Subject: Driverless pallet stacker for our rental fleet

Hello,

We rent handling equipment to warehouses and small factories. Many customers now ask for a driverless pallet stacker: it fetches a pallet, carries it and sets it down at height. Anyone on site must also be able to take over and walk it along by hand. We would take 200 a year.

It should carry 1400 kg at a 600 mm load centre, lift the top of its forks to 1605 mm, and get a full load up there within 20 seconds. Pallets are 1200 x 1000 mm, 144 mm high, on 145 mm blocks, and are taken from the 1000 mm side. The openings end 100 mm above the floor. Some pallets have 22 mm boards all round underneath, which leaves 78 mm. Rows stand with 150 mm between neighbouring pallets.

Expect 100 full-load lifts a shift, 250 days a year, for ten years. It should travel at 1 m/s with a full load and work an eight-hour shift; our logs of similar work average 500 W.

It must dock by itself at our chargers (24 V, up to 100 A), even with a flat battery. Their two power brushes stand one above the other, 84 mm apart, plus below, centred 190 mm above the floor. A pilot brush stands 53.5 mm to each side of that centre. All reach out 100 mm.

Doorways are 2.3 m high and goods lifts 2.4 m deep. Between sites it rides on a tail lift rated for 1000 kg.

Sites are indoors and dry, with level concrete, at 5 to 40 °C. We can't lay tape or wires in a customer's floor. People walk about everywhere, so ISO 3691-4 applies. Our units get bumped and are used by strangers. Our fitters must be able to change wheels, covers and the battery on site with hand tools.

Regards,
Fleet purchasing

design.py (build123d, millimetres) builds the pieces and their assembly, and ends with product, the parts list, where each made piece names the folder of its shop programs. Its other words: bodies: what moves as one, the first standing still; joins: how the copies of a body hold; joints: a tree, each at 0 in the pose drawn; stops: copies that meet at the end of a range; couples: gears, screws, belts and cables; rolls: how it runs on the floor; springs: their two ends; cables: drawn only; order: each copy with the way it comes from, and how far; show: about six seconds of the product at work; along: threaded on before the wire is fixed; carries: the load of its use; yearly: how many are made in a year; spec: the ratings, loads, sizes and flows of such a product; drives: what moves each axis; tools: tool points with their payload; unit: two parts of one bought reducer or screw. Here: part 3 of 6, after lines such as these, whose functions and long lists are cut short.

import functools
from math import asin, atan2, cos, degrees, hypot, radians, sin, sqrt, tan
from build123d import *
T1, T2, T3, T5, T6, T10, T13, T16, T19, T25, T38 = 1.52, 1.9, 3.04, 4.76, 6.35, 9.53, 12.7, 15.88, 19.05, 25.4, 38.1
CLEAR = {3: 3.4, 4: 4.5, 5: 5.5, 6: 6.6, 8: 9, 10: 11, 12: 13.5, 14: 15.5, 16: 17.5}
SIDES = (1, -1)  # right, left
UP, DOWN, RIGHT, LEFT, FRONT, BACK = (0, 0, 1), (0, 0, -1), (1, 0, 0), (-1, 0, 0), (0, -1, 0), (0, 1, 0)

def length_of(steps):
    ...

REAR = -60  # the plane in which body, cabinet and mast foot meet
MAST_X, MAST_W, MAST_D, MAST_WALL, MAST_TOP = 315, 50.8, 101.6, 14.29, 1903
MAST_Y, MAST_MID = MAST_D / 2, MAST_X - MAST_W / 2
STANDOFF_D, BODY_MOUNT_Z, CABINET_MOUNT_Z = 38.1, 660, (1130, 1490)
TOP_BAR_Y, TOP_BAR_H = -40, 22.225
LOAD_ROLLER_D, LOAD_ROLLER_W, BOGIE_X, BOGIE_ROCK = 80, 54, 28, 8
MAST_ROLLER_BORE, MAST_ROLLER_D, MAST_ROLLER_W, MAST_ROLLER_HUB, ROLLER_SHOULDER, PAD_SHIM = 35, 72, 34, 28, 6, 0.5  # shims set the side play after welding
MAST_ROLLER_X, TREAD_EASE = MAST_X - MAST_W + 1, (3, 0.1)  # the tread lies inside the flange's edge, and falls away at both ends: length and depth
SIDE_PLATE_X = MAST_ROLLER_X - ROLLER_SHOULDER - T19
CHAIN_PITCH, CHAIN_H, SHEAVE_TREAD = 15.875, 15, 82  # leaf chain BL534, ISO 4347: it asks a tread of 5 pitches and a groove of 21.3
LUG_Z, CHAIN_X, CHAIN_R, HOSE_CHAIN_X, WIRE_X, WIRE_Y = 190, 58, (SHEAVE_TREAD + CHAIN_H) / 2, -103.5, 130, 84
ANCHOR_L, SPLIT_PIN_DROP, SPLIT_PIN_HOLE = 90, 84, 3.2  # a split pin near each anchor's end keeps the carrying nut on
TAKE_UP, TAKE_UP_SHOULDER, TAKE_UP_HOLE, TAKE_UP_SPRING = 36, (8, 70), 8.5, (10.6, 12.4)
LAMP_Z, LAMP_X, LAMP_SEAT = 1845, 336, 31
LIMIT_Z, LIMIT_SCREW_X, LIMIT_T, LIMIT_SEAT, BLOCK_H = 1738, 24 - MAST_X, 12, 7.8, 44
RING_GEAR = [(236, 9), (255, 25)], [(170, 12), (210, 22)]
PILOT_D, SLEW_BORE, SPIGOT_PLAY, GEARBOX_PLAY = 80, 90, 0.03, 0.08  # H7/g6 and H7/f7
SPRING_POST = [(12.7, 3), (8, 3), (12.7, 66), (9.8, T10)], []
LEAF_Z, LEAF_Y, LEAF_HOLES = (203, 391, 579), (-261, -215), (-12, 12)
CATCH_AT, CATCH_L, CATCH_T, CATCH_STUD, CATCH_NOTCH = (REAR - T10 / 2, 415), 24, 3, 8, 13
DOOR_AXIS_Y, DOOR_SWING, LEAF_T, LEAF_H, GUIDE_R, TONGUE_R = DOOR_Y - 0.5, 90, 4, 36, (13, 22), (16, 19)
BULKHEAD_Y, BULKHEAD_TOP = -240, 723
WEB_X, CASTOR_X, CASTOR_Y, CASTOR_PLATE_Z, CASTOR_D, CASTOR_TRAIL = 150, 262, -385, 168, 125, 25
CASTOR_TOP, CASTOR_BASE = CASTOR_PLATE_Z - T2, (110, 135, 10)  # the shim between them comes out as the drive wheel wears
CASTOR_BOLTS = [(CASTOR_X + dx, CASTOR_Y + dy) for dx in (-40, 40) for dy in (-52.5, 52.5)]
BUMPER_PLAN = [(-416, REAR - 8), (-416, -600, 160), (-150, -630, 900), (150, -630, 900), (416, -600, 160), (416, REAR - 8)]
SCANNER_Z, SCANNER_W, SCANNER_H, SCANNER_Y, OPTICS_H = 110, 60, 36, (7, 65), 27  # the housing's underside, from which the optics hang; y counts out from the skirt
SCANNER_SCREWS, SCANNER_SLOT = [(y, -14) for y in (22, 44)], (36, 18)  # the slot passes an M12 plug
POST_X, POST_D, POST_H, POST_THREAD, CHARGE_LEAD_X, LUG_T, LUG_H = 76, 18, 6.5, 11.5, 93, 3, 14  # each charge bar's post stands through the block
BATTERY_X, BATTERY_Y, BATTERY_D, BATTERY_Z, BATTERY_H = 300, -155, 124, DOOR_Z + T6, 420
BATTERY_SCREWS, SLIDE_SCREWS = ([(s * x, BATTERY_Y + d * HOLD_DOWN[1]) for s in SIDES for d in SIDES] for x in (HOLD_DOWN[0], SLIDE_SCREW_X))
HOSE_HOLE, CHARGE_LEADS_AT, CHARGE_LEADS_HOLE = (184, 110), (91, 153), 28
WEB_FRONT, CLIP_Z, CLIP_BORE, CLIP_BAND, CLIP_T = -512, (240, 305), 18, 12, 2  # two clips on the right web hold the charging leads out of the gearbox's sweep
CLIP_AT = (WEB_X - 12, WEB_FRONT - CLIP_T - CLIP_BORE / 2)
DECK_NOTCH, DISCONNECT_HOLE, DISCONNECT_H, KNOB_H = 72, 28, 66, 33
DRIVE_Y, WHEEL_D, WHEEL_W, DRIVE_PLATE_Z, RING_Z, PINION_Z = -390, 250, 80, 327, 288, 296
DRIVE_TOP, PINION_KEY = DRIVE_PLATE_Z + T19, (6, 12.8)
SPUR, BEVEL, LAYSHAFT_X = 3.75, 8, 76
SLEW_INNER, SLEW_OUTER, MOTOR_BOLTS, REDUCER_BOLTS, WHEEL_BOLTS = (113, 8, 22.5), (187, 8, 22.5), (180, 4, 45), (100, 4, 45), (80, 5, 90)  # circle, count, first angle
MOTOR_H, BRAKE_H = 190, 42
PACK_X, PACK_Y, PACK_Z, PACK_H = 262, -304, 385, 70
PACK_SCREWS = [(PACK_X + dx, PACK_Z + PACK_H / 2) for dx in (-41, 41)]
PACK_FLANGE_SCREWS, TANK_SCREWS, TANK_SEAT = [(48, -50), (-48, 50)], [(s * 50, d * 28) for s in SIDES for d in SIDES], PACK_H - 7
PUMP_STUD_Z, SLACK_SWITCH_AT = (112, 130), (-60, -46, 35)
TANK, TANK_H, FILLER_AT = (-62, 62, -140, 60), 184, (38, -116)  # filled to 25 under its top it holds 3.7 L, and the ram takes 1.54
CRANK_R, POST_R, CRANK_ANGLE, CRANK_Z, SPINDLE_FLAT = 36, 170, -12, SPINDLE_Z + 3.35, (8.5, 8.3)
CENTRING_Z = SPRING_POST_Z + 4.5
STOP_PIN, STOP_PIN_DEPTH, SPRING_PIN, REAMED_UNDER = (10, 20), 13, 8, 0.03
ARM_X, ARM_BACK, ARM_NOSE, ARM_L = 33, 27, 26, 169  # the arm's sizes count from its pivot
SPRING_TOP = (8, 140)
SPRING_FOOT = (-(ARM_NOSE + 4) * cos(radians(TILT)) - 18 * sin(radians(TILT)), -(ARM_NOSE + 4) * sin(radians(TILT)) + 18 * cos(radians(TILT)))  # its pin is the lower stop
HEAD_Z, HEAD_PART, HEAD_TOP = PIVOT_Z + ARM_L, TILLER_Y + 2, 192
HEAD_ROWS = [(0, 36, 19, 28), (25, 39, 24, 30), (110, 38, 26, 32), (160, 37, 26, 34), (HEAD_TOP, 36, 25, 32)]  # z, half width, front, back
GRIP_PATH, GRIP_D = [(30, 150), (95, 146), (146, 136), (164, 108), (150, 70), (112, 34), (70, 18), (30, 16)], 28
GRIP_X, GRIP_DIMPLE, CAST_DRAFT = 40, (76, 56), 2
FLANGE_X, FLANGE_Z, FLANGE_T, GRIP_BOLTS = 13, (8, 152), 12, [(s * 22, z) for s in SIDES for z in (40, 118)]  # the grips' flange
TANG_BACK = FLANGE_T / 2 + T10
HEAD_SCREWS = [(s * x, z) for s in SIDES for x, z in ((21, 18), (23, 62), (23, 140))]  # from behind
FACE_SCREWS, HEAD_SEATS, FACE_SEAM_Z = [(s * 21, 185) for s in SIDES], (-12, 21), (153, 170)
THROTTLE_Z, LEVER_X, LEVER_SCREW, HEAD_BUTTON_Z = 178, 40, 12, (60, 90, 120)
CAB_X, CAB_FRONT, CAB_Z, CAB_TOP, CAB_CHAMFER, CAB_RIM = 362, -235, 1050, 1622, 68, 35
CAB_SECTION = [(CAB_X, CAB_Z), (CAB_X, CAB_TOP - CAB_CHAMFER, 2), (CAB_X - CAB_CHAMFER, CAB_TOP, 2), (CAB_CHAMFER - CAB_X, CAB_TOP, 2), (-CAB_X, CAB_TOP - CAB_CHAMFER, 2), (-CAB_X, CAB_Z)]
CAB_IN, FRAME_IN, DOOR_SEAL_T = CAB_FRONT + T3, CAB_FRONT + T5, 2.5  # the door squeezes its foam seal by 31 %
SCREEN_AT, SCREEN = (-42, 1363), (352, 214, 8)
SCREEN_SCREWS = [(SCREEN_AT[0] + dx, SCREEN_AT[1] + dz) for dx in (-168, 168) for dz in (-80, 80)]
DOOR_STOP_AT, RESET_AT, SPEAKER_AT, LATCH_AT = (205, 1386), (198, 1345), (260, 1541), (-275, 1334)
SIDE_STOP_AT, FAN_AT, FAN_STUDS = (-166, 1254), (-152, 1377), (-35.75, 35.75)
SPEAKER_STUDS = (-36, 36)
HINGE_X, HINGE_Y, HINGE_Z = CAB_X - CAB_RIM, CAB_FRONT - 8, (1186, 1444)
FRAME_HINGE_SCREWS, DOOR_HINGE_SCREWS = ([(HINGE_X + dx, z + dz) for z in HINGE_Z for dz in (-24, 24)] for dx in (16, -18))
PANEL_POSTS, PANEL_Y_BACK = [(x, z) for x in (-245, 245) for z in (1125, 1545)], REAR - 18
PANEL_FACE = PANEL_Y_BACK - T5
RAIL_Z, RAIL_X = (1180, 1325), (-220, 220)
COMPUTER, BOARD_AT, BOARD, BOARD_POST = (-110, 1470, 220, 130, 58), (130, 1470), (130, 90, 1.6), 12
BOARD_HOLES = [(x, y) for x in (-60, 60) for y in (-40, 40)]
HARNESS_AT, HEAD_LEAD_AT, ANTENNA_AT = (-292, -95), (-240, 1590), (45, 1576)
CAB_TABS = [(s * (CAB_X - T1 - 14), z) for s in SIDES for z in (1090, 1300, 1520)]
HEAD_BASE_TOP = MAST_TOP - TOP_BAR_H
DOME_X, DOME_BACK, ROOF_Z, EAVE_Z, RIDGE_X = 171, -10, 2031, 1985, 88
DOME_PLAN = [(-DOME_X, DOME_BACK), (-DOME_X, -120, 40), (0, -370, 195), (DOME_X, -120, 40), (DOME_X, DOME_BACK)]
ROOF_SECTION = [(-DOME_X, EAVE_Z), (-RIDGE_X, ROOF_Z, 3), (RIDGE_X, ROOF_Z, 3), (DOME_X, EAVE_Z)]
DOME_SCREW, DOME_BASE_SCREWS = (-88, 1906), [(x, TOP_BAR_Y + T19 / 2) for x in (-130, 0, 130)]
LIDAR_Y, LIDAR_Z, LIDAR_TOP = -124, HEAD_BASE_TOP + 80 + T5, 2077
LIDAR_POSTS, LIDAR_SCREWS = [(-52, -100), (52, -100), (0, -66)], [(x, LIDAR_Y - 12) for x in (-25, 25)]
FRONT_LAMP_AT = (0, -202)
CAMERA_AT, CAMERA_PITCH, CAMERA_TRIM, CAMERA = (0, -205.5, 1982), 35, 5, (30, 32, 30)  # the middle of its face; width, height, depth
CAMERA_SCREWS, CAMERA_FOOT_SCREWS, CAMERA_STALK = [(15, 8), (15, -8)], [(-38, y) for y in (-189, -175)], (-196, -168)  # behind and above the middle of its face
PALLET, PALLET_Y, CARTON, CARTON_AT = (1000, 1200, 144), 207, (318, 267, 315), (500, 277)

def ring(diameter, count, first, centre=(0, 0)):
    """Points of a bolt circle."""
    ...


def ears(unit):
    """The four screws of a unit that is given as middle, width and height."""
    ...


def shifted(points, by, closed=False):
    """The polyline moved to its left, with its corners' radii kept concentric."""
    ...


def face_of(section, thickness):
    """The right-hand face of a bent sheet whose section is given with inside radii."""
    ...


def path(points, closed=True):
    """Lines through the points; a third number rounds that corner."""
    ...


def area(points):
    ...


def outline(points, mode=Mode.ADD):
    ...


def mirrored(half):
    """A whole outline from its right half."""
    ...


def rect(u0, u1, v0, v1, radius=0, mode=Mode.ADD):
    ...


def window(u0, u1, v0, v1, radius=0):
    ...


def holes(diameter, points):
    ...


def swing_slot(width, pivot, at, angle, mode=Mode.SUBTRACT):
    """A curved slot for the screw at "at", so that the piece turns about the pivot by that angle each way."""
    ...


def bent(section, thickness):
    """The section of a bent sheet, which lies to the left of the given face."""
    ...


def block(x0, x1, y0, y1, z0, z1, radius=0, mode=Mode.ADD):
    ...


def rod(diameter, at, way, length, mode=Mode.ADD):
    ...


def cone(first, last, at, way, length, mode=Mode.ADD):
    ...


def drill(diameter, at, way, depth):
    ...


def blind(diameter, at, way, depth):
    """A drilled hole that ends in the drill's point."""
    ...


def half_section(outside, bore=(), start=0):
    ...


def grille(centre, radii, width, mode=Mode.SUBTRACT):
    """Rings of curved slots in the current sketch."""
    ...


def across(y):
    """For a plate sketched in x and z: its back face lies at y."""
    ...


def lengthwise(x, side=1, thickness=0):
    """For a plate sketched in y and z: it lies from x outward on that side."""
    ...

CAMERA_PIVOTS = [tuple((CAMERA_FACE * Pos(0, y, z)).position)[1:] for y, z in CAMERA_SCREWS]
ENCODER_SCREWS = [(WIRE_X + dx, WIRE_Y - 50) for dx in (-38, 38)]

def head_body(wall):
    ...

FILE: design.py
def head_shell(way):
    """The front (-1) or back (1) half of the tiller's head, split at y = 0."""
    with BuildPart() as part:
        add(head_body(0))
        add(head_body(3.5), mode=Mode.SUBTRACT)
        for x, z in HEAD_SCREWS:
            rod(13, (x, TANG_BACK if way > 0 else -FLANGE_T / 2, z), (0, way, 0), 40)
        for x, z in FACE_SCREWS:
            rod(13, (x, 0, z), (0, way, 0), 40)
        block(-14, 14, *sorted((way * 12, way * 40)), THROTTLE_Z - 12, THROTTLE_Z + 6)  # holds the throttle
        for z in HEAD_BUTTON_Z:
            rod(25, (0, 26, z), BACK, 8)
        add(head_body(0), mode=Mode.INTERSECT)
        for side in SIDES:  # a boss under each butterfly lever
            with BuildSketch(Plane.YZ.offset(side * (LEVER_X - 5))):
                with Locations((0, THROTTLE_Z)):
                    Ellipse(20, 12)
            extrude(amount=side * 4.5)
        split(bisect_by=Plane.XZ, keep=Keep.TOP if way < 0 else Keep.BOTTOM)
        block(T3 - ARM_X - 0.4, ARM_X - T3 + 0.4, -10, TANG_BACK + 0.3, -1, 5, mode=Mode.SUBTRACT)  # for the tang and the lead
        block(-45, 45, -FLANGE_T / 2, FLANGE_T / 2 + 0.9, FLANGE_Z[0] - 1, FLANGE_Z[1] + 1, mode=Mode.SUBTRACT)
        drill(9, (-45, 0, THROTTLE_Z), RIGHT, 90)
        drill(12.4, (0, 0, HEAD_TOP - 5), UP, 6)
        for points, seat in zip((FACE_SCREWS, HEAD_SCREWS), HEAD_SEATS):
            for x, z in points:
                if way * seat > 0:
                    drill(CLEAR[4], (x, 0, z), (0, way, 0), 30)
                    drill(8.6, (x, seat, z), (0, way, 0), 20)
                else:
                    drill(3.3, (x, 0, z), (0, way, 0), 39 - abs(seat))
        for z in FACE_SEAM_Z if way < 0 else ():
            block(-45, 45, -30, 1 - HEAD_ROWS[3][2], z - 0.75, z + 0.75, mode=Mode.SUBTRACT)
        for z in HEAD_BUTTON_Z if way > 0 else ():
            drill(16.4, (0, 20, z), BACK, 20)
            drill(21, (0, 29, z), BACK, 8)
    return part.part


def make_head_front():
    return head_shell(-1)


def make_head_back():
    return head_shell(1)


def grip_casting():
    """A loop grip with its thumb wing and its flange, parted at y = 0."""
    lean = 20 * tan(radians(CAST_DRAFT))
    with BuildPart() as part:
        with BuildLine(Plane.XZ) as line:
            Spline(*GRIP_PATH)
        with BuildSketch(Plane(origin=line.line @ 0, z_dir=line.line % 0)):
            Circle(GRIP_D / 2)
        sweep(path=line.line)
        wing = lambda by: Plane.XZ * area([(30, 18), (72, 20), (88 - by, 30), (108 - 1.6 * by, 74 - 0.7 * by, 5), (30, 108 - by)])
        loft([Pos(0, y, 0) * wing(by) for y, by in ((-12, 9), (-5, 0.4), (0, 0), (5, 0.4), (12, 9))], ruled=True)
        extrude(Pos(0, 0, -10) * area([(0, -20), (GRIP_X + lean, -20), (GRIP_X, 0), (GRIP_X + lean, 20), (0, 20)]), 200, dir=UP, mode=Mode.SUBTRACT)
        with BuildSketch(Plane.XZ):
            rect(FLANGE_X, GRIP_X + 1, *FLANGE_Z)
        extrude(amount=FLANGE_T / 2, both=True, taper=CAST_DRAFT)
    return part.part


def make_grip():
    """Both sides take the same piece."""
    with BuildPart() as part:
        add(grip_casting())
        for size, points in ((4, HEAD_SCREWS[:3]), (6, GRIP_BOLTS[:2])):
            for x, z in points:
                drill(CLEAR[size], (x, -FLANGE_T / 2, z), BACK, FLANGE_T)
        for side in SIDES:
            blind(6, (GRIP_DIMPLE[0], side * 12, GRIP_DIMPLE[1]), (0, -side, 0), 2)
    return part.part


def make_butterfly():
    """A throttle lever, its axis along z, on a shaft with a flat."""
    with BuildPart() as part:
        for z, thick, wide in ((0, 9, 9), (14, 8, 13), (34, 7, 22), (52, 5, 14)):
            with BuildSketch(Plane.XY.offset(z)):
                Ellipse(thick, wide)
        loft()
        with BuildSketch():
            Circle(4.1)
            window(-5, 5, 3.1, 5)
        extrude(amount=20, mode=Mode.SUBTRACT)
        drill(CLEAR[3], (0, 3.1, LEVER_SCREW), BACK, 14)  # set screw on the flat, in a brass insert
        drill(4, (0, 5, LEVER_SCREW), BACK, 12)
    return part.part


def make_belly_button():
    with BuildPart() as part:
        for z, wide, deep, radius in ((0, 72, 56, 12), (12, 69, 53, 14), (22, 56, 42, 15), (28, 30, 22, 9)):
            with BuildSketch(Plane((0, 3, z))):
                RectangleRounded(wide, deep, radius)
        loft()
        drill(20, (0, 0, 0), UP, 6)
        drill(7, (0, 0, 6), UP, 12)  # a brass insert screws onto the plunger
    return part.part


# ---------------------------------------------------------------- cabinet

def cabinet_outline():
    """What fits inside the wrap, seen from the front."""
    return shifted(face_of(CAB_SECTION, T1), T1)


def door_outline(inset):
    x, top, cut = CAB_X - CAB_RIM, CAB_TOP - CAB_RIM, CAB_CHAMFER - CAB_RIM * (1 - tan(radians(22.5)))
    return shifted(mirrored([(x, CAB_Z + CAB_RIM, 18), (x, top - cut, 18), (x - cut, top, 18)]), inset, True)


def make_cabinet_wrap():
    """Sides and roof; it runs along z from the cabinet's back."""
    with BuildPart() as part:
        extrude(bent(CAB_SECTION, T1), REAR - CAB_FRONT, dir=UP)
        fan, stop = ((z, REAR - y) for y, z in (FAN_AT, SIDE_STOP_AT))
        with BuildSketch(Plane.YZ):
            grille(fan, (36, 27, 18, 9), 3.5, Mode.ADD)
        extrude(amount=CAB_X + 1, both=True, mode=Mode.SUBTRACT)
        for d in FAN_STUDS:
            drill(4, (-CAB_X, fan[0] + d, fan[1] + d), RIGHT, 2 * CAB_X)
        drill(22.5, (CAB_X, *stop), LEFT, 2 * CAB_X)
    return part.part


def make_cabinet_back():
    with BuildPart() as part:
        with BuildSketch():
            outline(shifted(cabinet_outline(), 0.5, True))
            holes(CLEAR[12], [(s * MAST_MID, z) for s in SIDES for z in CABINET_MOUNT_Z])
            holes(CLEAR[4], CAB_TABS)
            holes(7.1, PANEL_POSTS)
            holes(28, [HEAD_LEAD_AT])
            holes(16.4, [ANTENNA_AT])
        extrude(amount=T3)
    return part.part


def make_cabinet_tab():
    with BuildPart() as part:
        with BuildSketch():
            outline([(-10, -15, 5), (14, -15), (14, 15), (-10, 15, 5)])
            holes(4, [(0, 0)])
        extrude(amount=T5)
    return part.part


def make_cabinet_floor():
    with BuildPart() as part:
        with BuildSketch():
            rect(T1 - CAB_X, CAB_X - T1, FRAME_IN, REAR - T3)
            holes(28, [HARNESS_AT])
        extrude(amount=T1)
    return part.part


def make_cabinet_frame():
    with BuildPart() as part:
        with BuildSketch():
            outline(cabinet_outline())
            outline(door_outline(-1), Mode.SUBTRACT)
            holes(CLEAR[5], FRAME_HINGE_SCREWS)
        extrude(amount=T5)
    return part.part


def make_door_seat():
    """Spot-welded behind the frame; it stops short of the hinge side.."""
    with BuildPart() as part:
        with BuildSketch():
            outline(door_outline(-14))
            outline(door_outline(10), Mode.SUBTRACT)
            window(HINGE_X - 40, CAB_X, CAB_Z, CAB_TOP)
        extrude(amount=T1)
    return part.part


LATCH_SCREWS = [(LATCH_AT[0], LATCH_AT[1] + dz) for dz in (-40, 40)]


def make_cabinet_door():
    with BuildPart() as part:
        with BuildSketch():
            outline(door_outline(1))
            with Locations(SCREEN_AT):
                RectangleRounded(SCREEN[0] - 30, SCREEN[1] - 24, 3, mode=Mode.SUBTRACT)
            holes(CLEAR[3], SCREEN_SCREWS + LATCH_SCREWS)
            holes(22.5, [DOOR_STOP_AT])
            holes(16.4, [RESET_AT, LATCH_AT])
            holes(CLEAR[5], DOOR_HINGE_SCREWS)
            grille(SPEAKER_AT, (27, 18.5, 10), 3.6)
            holes(3, [(SPEAKER_AT[0] + d, SPEAKER_AT[1]) for d in SPEAKER_STUDS])
        extrude(amount=T3)
    return part.part


def make_mounting_panel():
    with BuildPart() as part:
        with BuildSketch():
            rect(-260, 260, PANEL_POSTS[0][1] - 15, PANEL_POSTS[1][1] + 15, 6)
            holes(CLEAR[5], PANEL_POSTS)
            holes(4, [(x, z) for x in RAIL_X for z in RAIL_Z] + ears(COMPUTER))
            holes(4.2, [(BOARD_AT[0] + x, BOARD_AT[1] + z) for x, z in BOARD_HOLES])
        extrude(amount=T5)
    return part.part


def make_io_board():
    with BuildPart() as part:
        with BuildSketch():
            Rectangle(*BOARD[:2])
            holes(3.2, BOARD_HOLES)
        extrude(amount=BOARD[2])
    return part.part


# ---------------------------------------------------------------- sensor head

def gable():
    """All that lies under the head's roof, seen from the front."""
    left, *ridge, right = face_of(ROOF_SECTION, T1)
    return [(-DOME_X - 9, HEAD_BASE_TOP), (DOME_X + 9, HEAD_BASE_TOP), (DOME_X + 9, EAVE_Z), right, *ridge[::-1], left, (-DOME_X - 9, EAVE_Z)]


def make_head_shell():
    with BuildPart() as form:
        extrude(Pos(0, 0, HEAD_BASE_TOP) * area(face_of(DOME_PLAN, T1)), 160, dir=UP)
        extrude(Plane.XZ * area(gable()), 240, dir=FRONT, mode=Mode.INTERSECT)
    skin = [f for f in form.faces() if abs(f.normal_at().Z) < 0.01 and f.normal_at().Y < 0.5]
    with BuildPart() as part:
        add(Solid.thicken(Shell(skin), -T1))
        block(-200, 200, TOP_BAR_Y - 9, 0, 1800, MAST_TOP + T16 + 1, mode=Mode.SUBTRACT)
        block(-200, 200, -38, -18, 1927, 1953, mode=Mode.SUBTRACT)
        with BuildSketch(Plane.XZ.offset(200)):
            with Locations((0, 1960)):
                SlotOverall(88, 36, rotation=90)
        extrude(amount=30, mode=Mode.SUBTRACT)
        drill(CLEAR[4], (-200, *DOME_SCREW), RIGHT, 400)
    return part.part


def make_head_roof():
    """Its section lies in x and y, and it runs along z toward the front."""
    with BuildPart() as form:
        extrude(Plane.XZ * area(face_of(DOME_PLAN, T1)).mirror(Plane.XZ), 2100, dir=BACK)
        extrude(area(gable()), 240, dir=UP, mode=Mode.INTERSECT)
    with BuildPart() as part:
        add(Solid.thicken(Shell([f for f in form.faces() if f.normal_at().Y > 0.5]), T1))
        drill(71, (0, ROOF_Z - 1, -LIDAR_Y), BACK, 4)
    return part.part


def make_head_wall():
    x = DOME_X - T1
    with BuildPart() as part:
        with BuildSketch():
            outline(mirrored([(x, MAST_TOP + T16 + 1), (x, EAVE_Z), (RIDGE_X - 1, ROOF_Z - 0.2)]))
        extrude(amount=T1)
    return part.part


def make_head_base():
    with BuildPart() as part:
        with BuildSketch():
            outline(face_of(DOME_PLAN, T1))
            window(-200, 200, TOP_BAR_Y + T19, 0)
            holes(CLEAR[6], DOME_BASE_SCREWS)
            holes(CLEAR[8], [FRONT_LAMP_AT])
            holes(4, CAMERA_FOOT_SCREWS)
            holes(5, LIDAR_POSTS)
        extrude(amount=T5)
    return part.part


def make_head_lug():
    with BuildPart() as part:
        with BuildSketch():
            outline([(DOME_SCREW[0] - 11, HEAD_BASE_TOP), (DOME_SCREW[0] + 11, HEAD_BASE_TOP), (DOME_SCREW[0] + 11, DOME_SCREW[1] + 10, 5), (DOME_SCREW[0] - 11, DOME_SCREW[1] + 10, 5)])
            holes(4, [DOME_SCREW])
        extrude(amount=T6)
    return part.part


CAMERA_BRACKET_SECTION = [(CAMERA_FOOT_SCREWS[0][0] - 10, HEAD_BASE_TOP), (-CAMERA[0] / 2, HEAD_BASE_TOP, T3), (-CAMERA[0] / 2, CAMERA_PIVOTS[0][1] + 9)]


def make_camera_bracket():
    """A stalk on the head's base; its section lies in x and y, and it runs along z toward the front."""
    (pivot, lower), (front, back), top = CAMERA_PIVOTS, CAMERA_STALK, CAMERA_BRACKET_SECTION[-1][1]
    side_view = [(HEAD_BASE_TOP - 1, -back), (HEAD_BASE_TOP - 1, -front), (lower[1] - 20, -front), (pivot[1] - 9, 9 - pivot[0]), (top, 9 - pivot[0], 6), (top, -back, 6)]
    with BuildPart() as part:
        extrude(bent(CAMERA_BRACKET_SECTION, T3), -CAMERA_AT[1] + 10, dir=UP)
        with BuildSketch(Plane.YZ):
            outline(side_view)
            holes(CLEAR[4], [(pivot[1], -pivot[0])])
            swing_slot(CLEAR[4], (pivot[1], -pivot[0]), (lower[1], -lower[0]), CAMERA_TRIM)
        extrude(amount=-60, mode=Mode.INTERSECT)
        for x, y in CAMERA_FOOT_SCREWS:
            drill(CLEAR[4], (x, HEAD_BASE_TOP, -y), BACK, T3)
    return part.part


def make_levelling_plate():
    with BuildPart() as part:
        with BuildSketch():
            outline(mirrored([(40, LIDAR_Y - 30, 6), (64, -104, 8), (64, -88, 8), (10, -56, 8)]))
            holes(CLEAR[5], LIDAR_POSTS + LIDAR_SCREWS)
        extrude(amount=T5)
    return part.part


# ---------------------------------------------------------------- standard parts

HEADS = {"ISO4762": {3: (5.5, 2.5), 4: (7, 3), 5: (8.5, 4), 6: (10, 5), 8: (13, 6), 10: (16, 8), 12: (18, 10), 16: (24, 14)},  # across, key
         "ISO7380": {3: (5.7, 2), 4: (7.6, 2.5), 5: (9.5, 3), 6: (10.5, 4), 8: (14, 5)},
         "ISO10642": {4: (8.96, 2.5), 6: (13.44, 4), 8: (17.92, 5), 10: (22.4, 6)},
         "TAPPING": {4.2: (8, 3)}}


def hexagon(flats, z0, z1, mode=Mode.ADD):
    extrude(Pos(0, 0, z0) * area(ring(flats / cos(radians(30)), 6, 0)), z1 - z0, dir=UP, mode=mode)


@functools.cache
def screw(name):
    standard, size = name.split()
    d, length = map(float, size.lstrip("M").split("x"))
    head, key = HEADS[standard][d]
    r, h = d / 2, head / 2
    crown = {"ISO4762": [(r, 0), (h, 0), (h, 0.9 * d), (h - 0.1 * d, d), (0, d)],
             "ISO10642": [(r, r - h), (h, 0), (0, 0)]}.get(standard, [(r, 0), (h, 0), (h, 0.08 * d), (0.9 * h, 0.22 * d), (0.42 * h, 0.55 * d), (0, 0.55 * d)])
    with BuildPart() as part:
        revolve(Plane.XZ * area([(0, -length), (0.8 * r, -length), (r, 0.2 * r - length), *crown]), Axis.Z)
        hexagon(key, crown[-1][1] - 0.4 * d, crown[-1][1], Mode.SUBTRACT)
    return part.part


@functools.cache
def nut(size, flats, height):
    with BuildPart() as part:
        hexagon(flats, 0, height)
        drill(size, (0, 0, 0), UP, height)
    return part.part


@functools.cache
def sleeve(bore, outside, length):
    """A bearing ring, bush, washer, seal, dowel or stud."""
    with BuildPart() as part:
        rod(outside, (0, 0, 0), UP, length)
        if bore:
            drill(bore, (0, 0, 0), UP, length)
    return part.part


@functools.cache
def circlip(groove, outside, thickness):
    with BuildPart() as part:
        with BuildSketch():
            Circle(outside / 2)
            holes(groove, [(0, 0)])
            window(-groove / 10, groove / 10, 0, outside)
        extrude(amount=thickness)
    return part.part


@functools.cache
def set_screw(size, length):
    """ISO 4026; its origin is the middle of its top."""
    with BuildPart() as part:
        rod(size, (0, 0, 0), DOWN, length)
        hexagon(size / 2, -0.7 * size, 0, Mode.SUBTRACT)
    return part.part


@functools.cache
def insert(size, length):
    """A heat-set insert; its origin is the middle of its mouth."""
    with BuildPart() as part:
        rod(size + 1, (0, 0, 0), DOWN, length)
        drill(size, (0, 0, 0), DOWN, length)
    return part.part


def make_e_clip():
    """DIN 6799 for a groove of 10."""
    with BuildPart() as part:
        with BuildSketch():
            Circle(10.2)
            holes(10, [(0, 0)])
            window(-4.3, 4.3, 0, 11)
        extrude(amount=1.2)
    return part.part


def stack(*steps, start=0):
    """A round unit from (diameter, length) steps along z."""
    for diameter, length in steps:
        rod(diameter, (0, 0, start), UP, length)
        start += length


@functools.cache
def round_unit(steps, start=0, bore=0):
    with BuildPart() as part:
        stack(*steps, start=start)
        if bore:
            drill(bore, (0, 0, start), UP, length_of(steps))
    return part.part


@functools.cache
def box_unit(unit, size=5, ribs=0):
    """A controller, contactor or box with a base flange, lying on z = 0."""
    _, _, width, height, depth = unit
    with BuildPart() as part:
        block(-width / 2, width / 2, -height / 2, height / 2, 0, 4, 4)
        block(14 - width / 2, width / 2 - 14, -height / 2, height / 2, 4, depth - (8 if ribs else 0), 5)
        for k in range(ribs):
            x = (width - 40) * (k / (ribs - 1) - 0.5)
            block(x - 2, x + 2, 8 - height / 2, height / 2 - 8, depth - 8, depth)
        for x, y in ears((0, 0, width, height, depth)):
            drill(CLEAR[size], (x, y, 0), UP, 4)
    return part.part

# ---------------------------------------------------------------- bought units

def make_load_roller():
    with BuildPart() as part:
        revolve(half_section([(LOAD_ROLLER_D, LOAD_ROLLER_W)], [(46.98, 14), (40, LOAD_ROLLER_W - 28), (46.98, 14)], -LOAD_ROLLER_W / 2), Axis.Z)
    return part.part


def make_mast_roller_outer():
    (ease, drop), r = TREAD_EASE, MAST_ROLLER_D / 2
    with BuildPart() as part:
        revolve(Plane.XZ * area([(26.1, 0), (r - drop, 0), (r, ease), (r, MAST_ROLLER_W - ease), (r - drop, MAST_ROLLER_W), (26.1, MAST_ROLLER_W)]), Axis.Z)
    return part.part


def make_castor_top():
    with BuildPart() as part:
        with BuildSketch(Plane.XY.offset(CASTOR_TOP)):
            RectangleRounded(*CASTOR_BASE)
        extrude(amount=-8)
        rod(80, (0, 0, CASTOR_TOP - 18), UP, 10)
        drill(20.1, (0, 0, CASTOR_TOP - 18), UP, 14)
        for x, y in CASTOR_BOLTS:
            drill(CLEAR[8], (x - CASTOR_X, y - CASTOR_Y, CASTOR_TOP), DOWN, 8)
    return part.part


def make_castor_fork():
    top, axle = CASTOR_TOP - 18, CASTOR_D / 2
    with BuildPart() as part:
        stack((80, 12), (20, 12), start=top - 12)
        for x in (22, -28):
            extrude(Plane.YZ.offset(x) * area([(-28, top - 6), (CASTOR_TRAIL - 16, axle - 16, 10), (CASTOR_TRAIL + 18, axle - 16, 10), (28, top - 6)]), 6, dir=RIGHT)
        rod(12, (-28, CASTOR_TRAIL, axle), RIGHT, 56)
        rod(24, (0, -32, top - 2), (0, -0.5, -0.866), 34)  # the spring's can; the fork's springing is not drawn
    return part.part


def make_castor_wheel():
    with BuildPart() as part:
        revolve(Plane.XZ * area([(6.05, -21.5), (16, -21.5), (16, -10), (46, -10), (46, -20), (CASTOR_D / 2, -20, 5), (CASTOR_D / 2, 20, 5), (46, 20), (46, 10), (16, 10), (16, 21.5), (6.05, 21.5)]), Axis.Z)
    return part.part


AXLE_Z, SPUR_Z = WHEEL_D / 2, 258


def make_gearbox():
    with BuildPart() as part:
        stack((220, RING_Z - SPUR_Z + 5), (RING_GEAR[1][0][0] - GEARBOX_PLAY, 5), start=SPUR_Z - 5)
        rod(140, (LAYSHAFT_X, 0, SPUR_Z - 5), UP, RING_Z - SPUR_Z + 5)
        block(48, 112, -45, 45, AXLE_Z, SPUR_Z - 5, 14)
        rod(176, (48, 0, AXLE_Z), RIGHT, 64)
        drill(124, (LAYSHAFT_X, 0, SPUR_Z - 1), UP, 14)
        drill(34.1, (0, 0, SPUR_Z - 1), UP, 40)
        drill(20.1, (LAYSHAFT_X, 0, AXLE_Z + 60), UP, SPUR_Z - AXLE_Z - 40)
        drill(160, (53, 0, AXLE_Z), RIGHT, 38)
        drill(45.1, (48, 0, AXLE_Z), RIGHT, 57)
        for x, y in ring(*SLEW_OUTER):
            drill(8, (x, y, RING_Z), DOWN, 15)
    return part.part


def make_gearbox_input():
    with BuildPart() as part:
        stack((30, 14), (34, 46), start=SPUR_Z)
        with BuildSketch(Plane.XY.offset(RING_Z)):
            Circle(10)
            rect(0, 12.8, -3, 3)
        extrude(amount=30, mode=Mode.SUBTRACT)
    return part.part


def make_layshaft():
    with BuildPart() as part:
        stack((18, 20), (20, SPUR_Z - AXLE_Z - 76), (120, 12), (20, 7), start=AXLE_Z + 56)
    return part.part


def make_gearbox_output():
    with BuildPart() as part:
        stack((50, 16), (104, 22), (45, 10), (144, 12), (45, 38), start=6)
        for x, y in ring(*WHEEL_BOLTS):
            drill(10, (x, y, 22), UP, 22)
    return part.part


def make_drive_wheel():
    r, w = WHEEL_D / 2, WHEEL_W / 2
    with BuildPart() as part:
        revolve(Plane.XZ * area([(25.05, 8), (90, 8, 6), (90, -w), (r, -w, 6), (r, w, 6), (90, w), (90, 22, 6), (25.05, 22)]), Axis.Z)
        for x, y in ring(*WHEEL_BOLTS):
            drill(CLEAR[10], (x, y, 8), UP, 14)
    return part.part


def make_slew_outer():
    with BuildPart() as part:
        add(sleeve(150.2, 210, 25))
        for x, y in ring(*SLEW_OUTER):
            drill(CLEAR[8], (x, y, 0), UP, 25)
            drill(14, (x, y, 25), DOWN, 9)
    return part.part


def make_slew_inner():
    with BuildPart() as part:
        add(sleeve(SLEW_BORE, 150, 25))
        for x, y in ring(*SLEW_INNER):
            drill(8, (x, y, 0), UP, 25)
    return part.part


BRAKE_BOLTS = (112, 3, 30)


def make_traction_motor():
    with BuildPart() as part:
        stack((PILOT_D - SPIGOT_PLAY, 6), (200, 12), (148, MOTOR_H - 12), start=-6)
        for k in range(7):
            rod(160, (0, 0, 34 + 20 * k), UP, 8)
        block(-104, -70, 22, 66, 120, 172, 4)  # terminal box
        drill(91, (0, 0, 26), UP, 138)
        drill(25.1, (0, 0, -6), UP, MOTOR_H + 6)
        for x, y in ring(*MOTOR_BOLTS):
            drill(CLEAR[8], (x, y, 0), UP, 12)
        for x, y in ring(*BRAKE_BOLTS):
            drill(6, (x, y, MOTOR_H), DOWN, 14)
    return part.part


def make_traction_rotor():
    low = RING_Z + 1 - DRIVE_TOP
    with BuildPart() as part:
        stack((20, 29), (25, 1 - low), (90, 130), (25, MOTOR_H - 160), (20, BRAKE_H), (10, 16), start=low)
        block(0, 12.5, -3, 3, low, low + 27)  # DIN 6885 key
    return part.part


def make_brake():
    with BuildPart() as part:
        add(sleeve(30, 127, BRAKE_H))
        drill(98, (0, 0, 0), UP, 12)
        for x, y in ring(*BRAKE_BOLTS):
            drill(CLEAR[6], (x, y, 0), UP, BRAKE_H)
        for side in SIDES:
            drill(4, (side * 24, 0, BRAKE_H), DOWN, 10)
    return part.part


@functools.cache
def encoder_case(outside, height, bore, screw_x, room=0):
    with BuildPart() as part:
        add(sleeve(bore, outside, height))
        if room:
            drill(36, (0, 0, height), DOWN, room)
        for side in SIDES:
            drill(CLEAR[4], (side * screw_x, 0, 0), UP, height)
    return part.part


SERVO_BOLTS, REDUCER_H = (90, 4, 45), 110


def make_reducer():
    with BuildPart() as part:
        stack((PILOT_D - SPIGOT_PLAY, 6), (88, REDUCER_H), start=-6)
        block(-45, 45, -45, 45, 0, 20, 4)
        block(-45, 45, -45, 45, REDUCER_H - 20, REDUCER_H, 4)
        drill(28.1, (0, 0, -6), UP, 40)
        drill(66, (0, 0, 30), UP, 50)
        drill(32.1, (0, 0, 80), UP, 30)
        for x, y in ring(*REDUCER_BOLTS):
            drill(6, (x, y, 0), UP, 14)
        for x, y in ring(*SERVO_BOLTS):
            drill(5, (x, y, REDUCER_H), DOWN, 14)
    return part.part


def make_reducer_output():
    low = PINION_Z + 1 - DRIVE_TOP
    with BuildPart() as part:
        stack((20, 27), (28, 4 - low), (64, 24), start=low)
        block(0, 12.5, -3, 3, low + 2, low + 25)  # DIN 6885 key
        drill(6, (0, 0, low), UP, 16)
        drill(14.2, (0, 0, 40), UP, 16)
    return part.part


def make_reducer_input():
    with BuildPart() as part:
        stack((14, 37), (32, 31), start=41)
        drill(19, (0, 0, 80), UP, 29)
        block(0, 12.3, -3, 3, 80, 109, mode=Mode.SUBTRACT)
    return part.part


def make_servo_rotor():
    with BuildPart() as part:
        stack((19, 48), (44, 90), (19, 18), start=-28)
        block(0, 12, -3, 3, -26, -4)  # DIN 6885 key
    return part.part


def make_servo():
    with BuildPart() as part:
        block(-40, 40, -40, 40, 0, 10, 3)
        stack((78, 112), (66, 26), start=10)
        drill(45, (0, 0, 16), UP, 98)
        drill(19.1, (0, 0, 0), UP, 130)
        for x, y in ring(*SERVO_BOLTS):
            drill(CLEAR[5], (x, y, 0), UP, 10)
    return part.part


VALVE_AT = (-22, -62, 35)


def make_manifold():
    with BuildPart() as part:
        block(-60, 60, -62, BULKHEAD_Y - PACK_Y, 0, PACK_H, 3)
        for x, z in PACK_SCREWS:
            drill(10, (x - PACK_X, BULKHEAD_Y - PACK_Y, z - PACK_Z), FRONT, 20)
        for x, y in PACK_FLANGE_SCREWS:
            drill(6, (x, y, PACK_H), DOWN, 14)
        for x, y in TANK_SCREWS:
            drill(CLEAR[6], (x, y, 0), UP, PACK_H)
            drill(11, (x, y, TANK_SEAT), UP, PACK_H)
        drill(20, VALVE_AT, BACK, 22)
        drill(13.157, SLACK_SWITCH_AT, RIGHT, 14)  # G1/4 gauge port, behind the check valve
        rod(22, (30, -62, 35), FRONT, 20)  # relief valve
        rod(17, (-60, 9, 30), LEFT, 27)  # G1/4 pressure port with its elbow
        rod(16, (HOSE_HOLE[0] - PACK_X, 9, 30), DOWN, 30)
    return part.part


def make_pump_motor():
    with BuildPart() as part:
        stack((114, 170), (100, 12))
        with BuildSketch():
            RectangleRounded(116, 116, 10)
            holes(CLEAR[6], PACK_FLANGE_SCREWS)
        extrude(amount=5)
        for z in PUMP_STUD_Z:
            rod(14, (0, -54, z), FRONT, 18)  # terminal stud under its boot
    return part.part


def make_oil_tank():
    """Pump and strainer hang through its neck; they are not drawn"""
    x0, x1, y0, y1 = TANK
    with BuildPart() as part:
        block(*TANK, -TANK_H, 0, 12)
        block(x0 + 1.5, x1 - 1.5, y0 + 1.5, y1 - 1.5, 1.5 - TANK_H, -1.5, 10.5, Mode.SUBTRACT)
        block(x0, x1, -y1, y1, -9, 0, 12)  # flange
        drill(80, (0, 0, 0), DOWN, 9)
        for x, y in TANK_SCREWS:
            drill(6, (x, y, 0), DOWN, 9)
        rod(26, (*FILLER_AT, 0), UP, 10)
        rod(34, (*FILLER_AT, 10), UP, 14)  # filler cap with breather and dipstick
    return part.part


def make_battery():
    with BuildPart() as part:
        block(-BATTERY_X, BATTERY_X, BATTERY_Y - BATTERY_D / 2, BATTERY_Y + BATTERY_D / 2, 0, BATTERY_H, 6)
        block(-BATTERY_X - 32, BATTERY_X + 32, BATTERY_Y - 54, BATTERY_Y + 54, 0, 6, 6)
        block(100, 160, -150, -110, BATTERY_H, BATTERY_H + 22, 4)  # two-pole plug
        with BuildSketch(Plane.XZ.offset(-BATTERY_Y)):  # a pull handle at each end
            rect(-BATTERY_X - 42, BATTERY_X + 42, 70, 210, 16)
            window(-BATTERY_X - 32, BATTERY_X + 32, 80, 200, 6)
        extrude(amount=8, both=True)
        with Locations(Pos(0, BATTERY_Y, BATTERY_H - 90) * lengthwise(BATTERY_X)):  # the hand charger's socket, behind the right door
            Box(36, 52, 24, align=(Align.CENTER, Align.CENTER, Align.MIN))
        for dz in (-11, 11):
            drill(14, (BATTERY_X + 24, BATTERY_Y, BATTERY_H - 90 + dz), LEFT, 18)
        for x, y in BATTERY_SCREWS:
            drill(CLEAR[8], (x, y, 0), UP, 6)
    return part.part


def arc_band(radii, first, last, height, mode=Mode.ADD):
    """Part of a ring about z; its angles count from +y toward -x."""
    section = Plane.YZ * area([(radii[0], -height / 2), (radii[1], -height / 2), (radii[1], height / 2), (radii[0], height / 2)])
    revolve(Rot(0, 0, first) * section, Axis.Z, last - first, mode=mode)


def concealed_leaf(on_door):
    """The door's leaf with its tongue, or the body's with the guide; z is the hinge's axis, and x points out of the body."""
    y = LEAF_Y[on_door] - DOOR_AXIS_Y
    with BuildPart() as part:
        block(-T5 - LEAF_T, -T5, *((12, y + 7) if on_door else (y - 7, -2)), -LEAF_H / 2, LEAF_H / 2)
        if on_door:
            arc_band(TONGUE_R, 20, 158, 10)
        else:
            arc_band(GUIDE_R, 38, 158, 16)
            arc_band((TONGUE_R[0] - 0.1, TONGUE_R[1] + 0.1), 30, 160, 10.2, Mode.SUBTRACT)
        for z in LEAF_HOLES:
            drill(4, (-T5, y, z), LEFT, LEAF_T)
    return part.part


def make_catch_post():
    """Screws into the rear wall's edge, and stands through the door's notch."""
    with BuildPart() as part:
        stack((5, CATCH_STUD), (9, T5), (5, CATCH_T + 0.1), (9, 1.5), start=-CATCH_STUD)
    return part.part


def make_door_catch():
    """Hanging down it holds the door on the rear wall; turned to the rear it lets the door's notch pass."""
    with BuildPart() as part:
        with BuildSketch():
            rect(-T10 / 2, T10 / 2, T10 / 2 - CATCH_L, T10 / 2, 3)
            holes(5.1, [(0, 0)])
        extrude(amount=CATCH_T)
    return part.part


def make_cable_lug():
    """Its tongue lies on z = 0, and its barrel is bent up."""
    reach = CHARGE_LEAD_X - POST_X
    with BuildPart() as part:
        block(-POST_D / 2, reach + 6, -POST_D / 2, POST_D / 2, 0, LUG_T, 8)
        rod(10, (reach, 0, 0), UP, LUG_H)
        drill(8.4, (0, 0, 0), UP, LUG_T)
    return part.part


def make_lead_clip():
    """Its loop lies about z, and its tongue runs along +x on the web's edge."""
    seat, reach = CLIP_T + CLIP_BORE / 2, WEB_X + T16 / 2 - CLIP_AT[0]
    with BuildPart() as part:
        with BuildSketch():
            Circle(seat)
            rect(0, reach + 6, seat - CLIP_T, seat)
            holes(CLIP_BORE + 0.1, [(0, 0)])
        extrude(amount=CLIP_BAND / 2, both=True)
        drill(CLEAR[5], (reach, seat, 0), FRONT, CLIP_T)
    return part.part


def make_safety_edge():
    plan = Wire(path(BUMPER_PLAN, False))
    section = [(-9, -5), (21, -5, 8), (21, T6 + 5, 8), (-9, T6 + 5), (-9, T6), (0, T6), (0, 0), (-9, 0)]
    with BuildPart() as part:
        sweep(Plane(origin=plan @ 0, x_dir=LEFT, z_dir=BACK) * area(section), plan)
    return part.part


def make_scanner():
    """Hangs head down, in its bracket's frame."""
    back, front = SCANNER_Y
    with BuildPart() as part:
        block(-SCANNER_W / 2, SCANNER_W / 2, back, front, -SCANNER_H, 0, 10)
        cone(42, 28, (0, (back + front) / 2, 0), UP, OPTICS_H)
        extrude(Plane.XZ.offset(-front) * area([(-12, -30, 3), (16, -30, 3), (16, -12, 3), (-12, -12, 3)]), 1.5, dir=FRONT, mode=Mode.SUBTRACT)  # display
        for side in SIDES:
            for y, z in SCANNER_SCREWS:
                drill(4, (side * SCANNER_W / 2, y, z), (-side, 0, 0), 8)
    return part.part


def make_anchor_bolt():
    with BuildPart() as part:
        rod(14, (0, 0, 0), DOWN, ANCHOR_L)
        block(-10, 10, -8, 8, 0, 50, 3)
        drill(SPLIT_PIN_HOLE, (-8, 0, -SPLIT_PIN_DROP), RIGHT, 16)
    return part.part


def make_split_pin():
    """ISO 1234 3.2 x 25 with its legs spread; its origin is on the anchor's axis."""
    with BuildPart() as part:
        rod(2.9, (-9, 0, 0), RIGHT, 18)
        rod(5.8, (10.5, -1.5, 0), BACK, 3)
        drill(2.9, (10.5, -1.5, 0), BACK, 3)
        for side in SIDES:
            rod(2, (-8, 0, side * 0.5), (-1, 0, side), 10)
    return part.part


def make_chain_fall():
    """The front anchor with the links up to the sheave, which never move; the rest of the chain is drawn as a cable"""
    with BuildPart() as part:
        add(make_anchor_bolt())
        for k in range(8):
            for x in (-9, -2, 5) if k % 2 else (-5, 2):
                extrude(Pos(0, 0, 34) * Plane.YZ.offset(x).location * area([(s * CHAIN_H / 2, CHAIN_PITCH * k + z, 7) for s, z in ((-1, 0), (1, 0), (1, 30), (-1, 30))]), 4 if k % 2 else 3, dir=RIGHT)
    return part.part


def make_hose_chain_end():
    with BuildPart() as part:
        block(-13, 13, -9, 9, 0, 40, 2)
        drill(6, (0, 0, 0), UP, 14)
    return part.part


def make_hose_chain_fall():
    """The fixed bracket and links of the energy chain; the rest is drawn as a cable"""
    with BuildPart() as part:
        add(make_hose_chain_end())
        block(-9, 9, -6, 6, 40, 190)
        for z in range(40, 190, 25):
            block(-12, 12, -8.5, 8.5, z + 3, z + 25, 2)
    return part.part


def make_take_up_screw():
    """ISO 7379; its origin is the end of its shoulder, and its thread points up."""
    with BuildPart() as part:
        stack((13, 5.5), TAKE_UP_SHOULDER, (6, 11), start=-TAKE_UP_SHOULDER[1] - 5.5)
        hexagon(4, -TAKE_UP_SHOULDER[1] - 5.5, -TAKE_UP_SHOULDER[1] - 2, Mode.SUBTRACT)
    return part.part


def make_height_encoder():
    with BuildPart() as part:
        block(-46, 46, -14, 14, 0, 4, 4)
        block(-28, 28, -28, 28, 0, 56, 8)
        block(-8, 8, 28, 58, 0, 22, 3)
        for x, y in ENCODER_SCREWS:
            drill(CLEAR[5], (x - WIRE_X, 0, 0), UP, 4)
    return part.part


def make_limit_switch():
    """Looks along +x, at the carriage's flag, 2 away."""
    with BuildPart() as part:
        block(-22, -(SIDE_PLATE_X + T19 + T6 + 2) - LIMIT_SCREW_X, -BLOCK_H / 2, BLOCK_H / 2, 0, LIMIT_T, 3)
        for y in (-16, 16):
            drill(CLEAR[4], (0, y, 0), UP, LIMIT_T)
            drill(7.5, (0, y, LIMIT_SEAT), UP, LIMIT_T)
    return part.part


def make_tip_sensor():
    with BuildPart() as part:
        block(-20, 20, -14, 30, -16, 0, 3)
        for side in SIDES:
            drill(4, (side * 12, 0, 0), DOWN, 9)
    return part.part


def make_lamp():
    """Shines along +x and hangs on a stud."""
    with BuildPart() as part:
        for x, wide, high in ((-8, 22, 17), (8, 31, 24), (40, 35, 27)):
            with BuildSketch(Plane.YZ.offset(x)):
                Ellipse(wide, high)
        loft(ruled=True)
        with BuildSketch(Plane.YZ.offset(40)):
            Ellipse(30, 21)
        extrude(amount=-3, mode=Mode.SUBTRACT)
        block(-7, 7, -33, 33, LAMP_SEAT - 2, LAMP_SEAT)  # a stirrup, in which it is aimed
        for side in SIDES:
            extrude(Plane.XZ.offset(-side * 32) * area([(-7, LAMP_SEAT - 1), (7, LAMP_SEAT - 1), (19, -7, 5), (4, -7, 5)]), 1, both=True)
        rod(8, (10, -36, 0), BACK, 72)
        rod(8, (0, 0, LAMP_SEAT), UP, 14)
    return part.part


def make_lamp_lenses():
    with BuildPart() as part:
        for side in SIDES:
            cone(24, 16, (37, side * 11.5, 0), RIGHT, 4)
    return part.part


def make_lidar():
    top = LIDAR_TOP - LIDAR_Z
    with BuildPart() as part:
        block(-38, 38, -38, 38, 0, 60, 10)
        cone(55, 47, (0, 0, 60), UP, top - 67)
        revolve(Plane.XZ * area([(0, top - 7), (34, top - 7), (34, top - 4), (20, top), (0, top)]), Axis.Z)
        for x, y in LIDAR_SCREWS:
            drill(5, (x, y - LIDAR_Y, 0), UP, 10)
    return part.part


def make_spacer():
    with BuildPart() as part:
        hexagon(10, 0, 80)
        rod(5, (0, 0, 0), DOWN, 4.5)
        drill(5, (0, 0, 80), DOWN, 10)
    return part.part


def make_camera():
    """Looks along -y."""
    width, height, depth = CAMERA
    with BuildPart() as part:
        block(-width / 2, width / 2, 0, depth, -height / 2, height / 2, 3)
        for z, diameter in ((7, 13), (-7, 9)):  # lens and light source
            rod(diameter, (0, 0, z), FRONT, 1.5)
        for y, z in CAMERA_SCREWS:
            drill(4, (-width / 2, y, z), RIGHT, 7)
    return part.part


def make_gas_spring():
    length = hypot(SPRING_TOP[0] - SPRING_FOOT[0], SPRING_TOP[1] - SPRING_FOOT[1])
    with BuildPart() as part:
        stack((6, length - 96), (15, 80), (6, 4), start=6)
        for z in (0, length):
            rod(15, (-3.5, 0, z), RIGHT, 7)
            drill(8.1, (-3.5, 0, z), RIGHT, 7)
    return part.part


def make_crank_pin():
    """DIN 1469, 8 x 20, with the neck for a spring's eye; its origin is the middle of its top."""
    neck = CRANK_Z + T5 - CENTRING_Z
    with BuildPart() as part:
        stack((SPRING_PIN, 18.5 - neck), (6, 3), (SPRING_PIN, neck - 1.5), start=-20)
    return part.part


def make_centring_spring():
    """It runs along x from the crank pin's axis, and its eyes bear in the necks of pin and post. The coils are drawn as a tube"""
    eyes = (7.5 - 3, POST_R - CRANK_R - 7.5 + SPRING_POST[0][1][0] / 2)
    with BuildPart() as part:
        rod(20, (eyes[0] + 5, 0, 0), RIGHT, eyes[1] - eyes[0] - 10)
        drill(15, (0, 0, 0), RIGHT, eyes[1])
        with Locations(*((x, 0, 0) for x in eyes)):
            Torus(8.75, 1.24)
    return part.part


def make_throttle():
    """Hall throttle and belly switch in one case; its origin is the shaft."""
    with BuildPart() as part:
        block(-14, 14, -12, 12, -12, 6)
        rod(12, (0, 0, 6), UP, 12)
        drill(8.1, (-14, 0, 0), RIGHT, 28)
        drill(6.1, (0, 0, 16), UP, 2)
        drill(9.2, (0, 0, 9), UP, 7)
    return part.part


def make_throttle_shaft():
    with BuildPart() as part:
        rod(8, (-60, 0, 0), RIGHT, 120)
        for side in SIDES:
            block(*sorted((side * LEVER_X, side * 60)), 3, 5, -5, 5, mode=Mode.SUBTRACT)
    return part.part


def make_stop_button():
    with BuildPart() as part:
        stack((21, 28), (22, 14), (29, 9), (20, 6), start=-42)
        revolve(Plane.XZ * area([(0, 15), (18, 15), (18, 30, 4), (0, 31)]), Axis.Z)
    return part.part


def make_disconnect():
    """Hangs under the turret bracket, whose top is z = 0; the deck lifts off over its stem."""
    with BuildPart() as part:
        block(-30, 30, -22, 22, -T10 - DISCONNECT_H, -T10, 4)
        stack((22, T10 + 8), (20, KNOB_H + 2), (8, 20), start=-T10)
    return part.part


def make_disconnect_knob():
    with BuildPart() as part:
        revolve(Plane.XZ * area([(3.96, 14), (11, 14), (11, 32), (24, 35, 3), (24, 48, 7), (0, 52), (0, 30), (3.96, 30)]), Axis.Z)
    return part.part


def make_key_switch():
    with BuildPart() as part:
        stack((21, 22), (22, 14), (28, 6), (18, 4), start=-36)
        block(-1.2, 1.2, -9, 9, 10, 32)
    return part.part


def make_screen():
    width, height, depth = SCREEN
    with BuildPart() as part:
        block(-width / 2, width / 2, -height / 2, height / 2, 0, depth, 10)
        block(16 - width / 2, width / 2 - 16, 13 - height / 2, height / 2 - 13, -38, 0, 4)
        block(12 - width / 2, width / 2 - 12, 13 - height / 2, height / 2 - 13, depth - 2, depth, mode=Mode.SUBTRACT)
        for x, z in SCREEN_SCREWS:
            drill(3, (x - SCREEN_AT[0], z - SCREEN_AT[1], 0), UP, 5.6)
    return part.part


def make_screen_glass():
    with BuildPart() as part:
        block(13.5 - SCREEN[0] / 2, SCREEN[0] / 2 - 13.5, 14.5 - SCREEN[1] / 2, SCREEN[1] / 2 - 14.5, SCREEN[2] - 2, SCREEN[2] - 0.5)
    return part.part


@functools.cache
def hinge_leaf(side):
    """The frame's leaf (1) with the middle knuckle, or the door's (-1) with the outer ones and the pin; the pin lies along y, 8 above the sheet."""
    with BuildPart() as part:
        block(*sorted((side * 2, side * (26 if side > 0 else 29))), -38, 38, 0, 6.5, 2)
        drill(15, (0, -38, 8), BACK, 76)
        for y0, y1 in [(-12.8, 12.8)] if side > 0 else [(-38, -13), (13, 38)]:
            rod(14, (0, y0, 8), BACK, y1 - y0)
            block(*sorted((side * 3, side * 10)), y0, y1, 1, 6.5)
        (drill if side > 0 else rod)(6.1 if side > 0 else 6, (0, -20, 8), BACK, 40)
        for y in (-24, 24):
            drill(5, (16 if side > 0 else -18, y, 0), UP, 5.6)
    return part.part


CAM_SEAT = T5 + T1


def make_latch():
    with BuildPart() as part:
        block(-13, 13, -53, 53, 0, 6.5, 3)
        rod(16, (0, 0, 0), DOWN, CAM_SEAT - 0.1)
        drill(12.1, (0, 0, 6.5), DOWN, 6.5 + CAM_SEAT)
        block(-8, 8, 12, 32, 5, 6.5, 2, Mode.SUBTRACT)
        for _, z in LATCH_SCREWS:
            drill(3, (0, z - LATCH_AT[1], 0), UP, 5.6)
    return part.part


def make_latch_spindle():
    with BuildPart() as part:
        rod(12, (0, 0, 6.5), DOWN, 6.5 + CAM_SEAT)
        block(-3, 3, -3, 3, 0.2 - CAM_SEAT - T3, -CAM_SEAT)
        drill(4, (0, 0, -CAM_SEAT - T3), UP, 10)
        block(-1, 1, -4, 4, 3.5, 6.5, mode=Mode.SUBTRACT)
    return part.part


def make_latch_cam():
    """Its ramps draw the door in by 2 mm."""
    with BuildPart() as part:
        with BuildSketch():
            rect(-52, 11, -11, 11, 6)
            window(-3.1, 3.1, -3.1, 3.1)
        extrude(amount=T3)
        for side in SIDES:
            extrude(Plane.YZ.offset(-52) * area([(side * 3, T3), (side * 11, T3), (side * 11, T3 - 2)]), 30, dir=RIGHT, mode=Mode.SUBTRACT)
    return part.part


def make_door_seal():
    """Foam tape on the door's seat, at its free thickness."""
    with BuildPart() as part:
        with BuildSketch():
            outline(door_outline(3))
            outline(door_outline(9), Mode.SUBTRACT)
            window(HINGE_X - 40, CAB_X, CAB_Z, CAB_TOP)
        extrude(amount=DOOR_SEAL_T)
    return part.part


def make_fan():
    with BuildPart() as part:
        block(-40, 40, -40, 40, 0, 25, 4)
        drill(76, (0, 0, 0), UP, 25)
        rod(30, (0, 0, 2), UP, 23)
        block(-39, 39, -2, 2, 22, 25)
        block(-2, 2, -39, 39, 22, 25)
        for x in FAN_STUDS:
            for y in FAN_STUDS:
                drill(CLEAR[4], (x, y, 0), UP, 25)
    return part.part


def make_speaker():
    with BuildPart() as part:
        block(-42, 42, -6, 6, 0, 2, 5)
        rod(62, (0, 0, 0), UP, 2)
        cone(60, 30, (0, 0, 2), UP, 14)
        rod(34, (0, 0, 16), UP, 10)
        for x in SPEAKER_STUDS:
            drill(CLEAR[3], (x, 0, 0), UP, 2)
    return part.part


def make_rail():
    """EN 60715 top-hat rail, 35 x 7.5."""
    with BuildPart() as part:
        extrude(Plane.YZ * area(mirrored([(13.5, 0), (13.5, 6.5), (17.5, 6.5), (17.5, 7.5), (12.5, 7.5), (12.5, 1)])), 235, both=True)
        for x in RAIL_X:
            drill(CLEAR[4], (x, 0, 0), UP, 1)
    return part.part


RAIL_UNITS = {"Safety controller": (-150, 1, 90, 96, 92), "Ethernet switch": (-50, 1, 45, 96, 80), "Wireless client": (20, 1, 40, 96, 80), "DC converter": (110, 1, 55, 90, 60),
              "Terminal row": (-120, 0, 170, 52, 46), "Control relay": (-8, 0, 28, 78, 62), "Fuse holder": (47, 0, 54, 78, 62), "Key fuse": (-212, 0, 8, 64, 56),
              "Safety relay": (130, 0, 45, 96, 92)}  # x, rail, width, height, depth


def rail_unit(name):
    _, _, width, height, depth = RAIL_UNITS[name]
    with BuildPart() as part:
        block(-width / 2, width / 2, -height / 2, height / 2, 2, depth - 14)
        block(-width / 2, width / 2, -height / 4, height / 4, depth - 14, depth)
        block(-width / 2, width / 2, -17.5, 17.5, 2, 7.5, mode=Mode.SUBTRACT)
    return part.part


def on_rail(name):
    x, rail, *_ = RAIL_UNITS[name]
    return across(PANEL_FACE) * Pos(x, RAIL_Z[rail])


def grommet(hole, sheet):
    return round_unit(((hole + 6, 2), (hole, sheet), (hole + 2.5, 2)), -2, hole - 6)


def make_pallet():
    width, length, _ = PALLET
    with BuildPart() as part:
        for x in (-width / 2, -72.5, width / 2 - 145):
            block(x, x + 145, 0, length, 0, 22)
        for y in (0, length / 2 - 72.5, length - 145):
            for x in (-width / 2, -72.5, width / 2 - 145):
                block(x + 1, x + 144, y + 1, y + 144, 22, 100)
            block(-width / 2, width / 2, y, y + 145, 100, 122)
        for side in SIDES:
            for x0, x1 in ((31, 131), (193, 293), (width / 2 - 145, width / 2 - 1)):
                block(*sorted((side * x0, side * x1)), 1, length - 1, 122, 144)
    return part.part


def make_carton():
    with BuildPart() as part:
        Box(CARTON[0] - 2, CARTON[1] - 2, CARTON[2], align=(Align.CENTER, Align.CENTER, Align.MIN))
        chamfer(part.edges(), 2)
        block(5 - CARTON[0] / 2, CARTON[0] / 2 - 5, 5 - CARTON[1] / 2, CARTON[1] / 2 - 5, 4, CARTON[2] - 4, mode=Mode.SUBTRACT)
    return part.part


# ---------------------------------------------------------------- places

DRIVE = Pos(0, DRIVE_Y, 0)
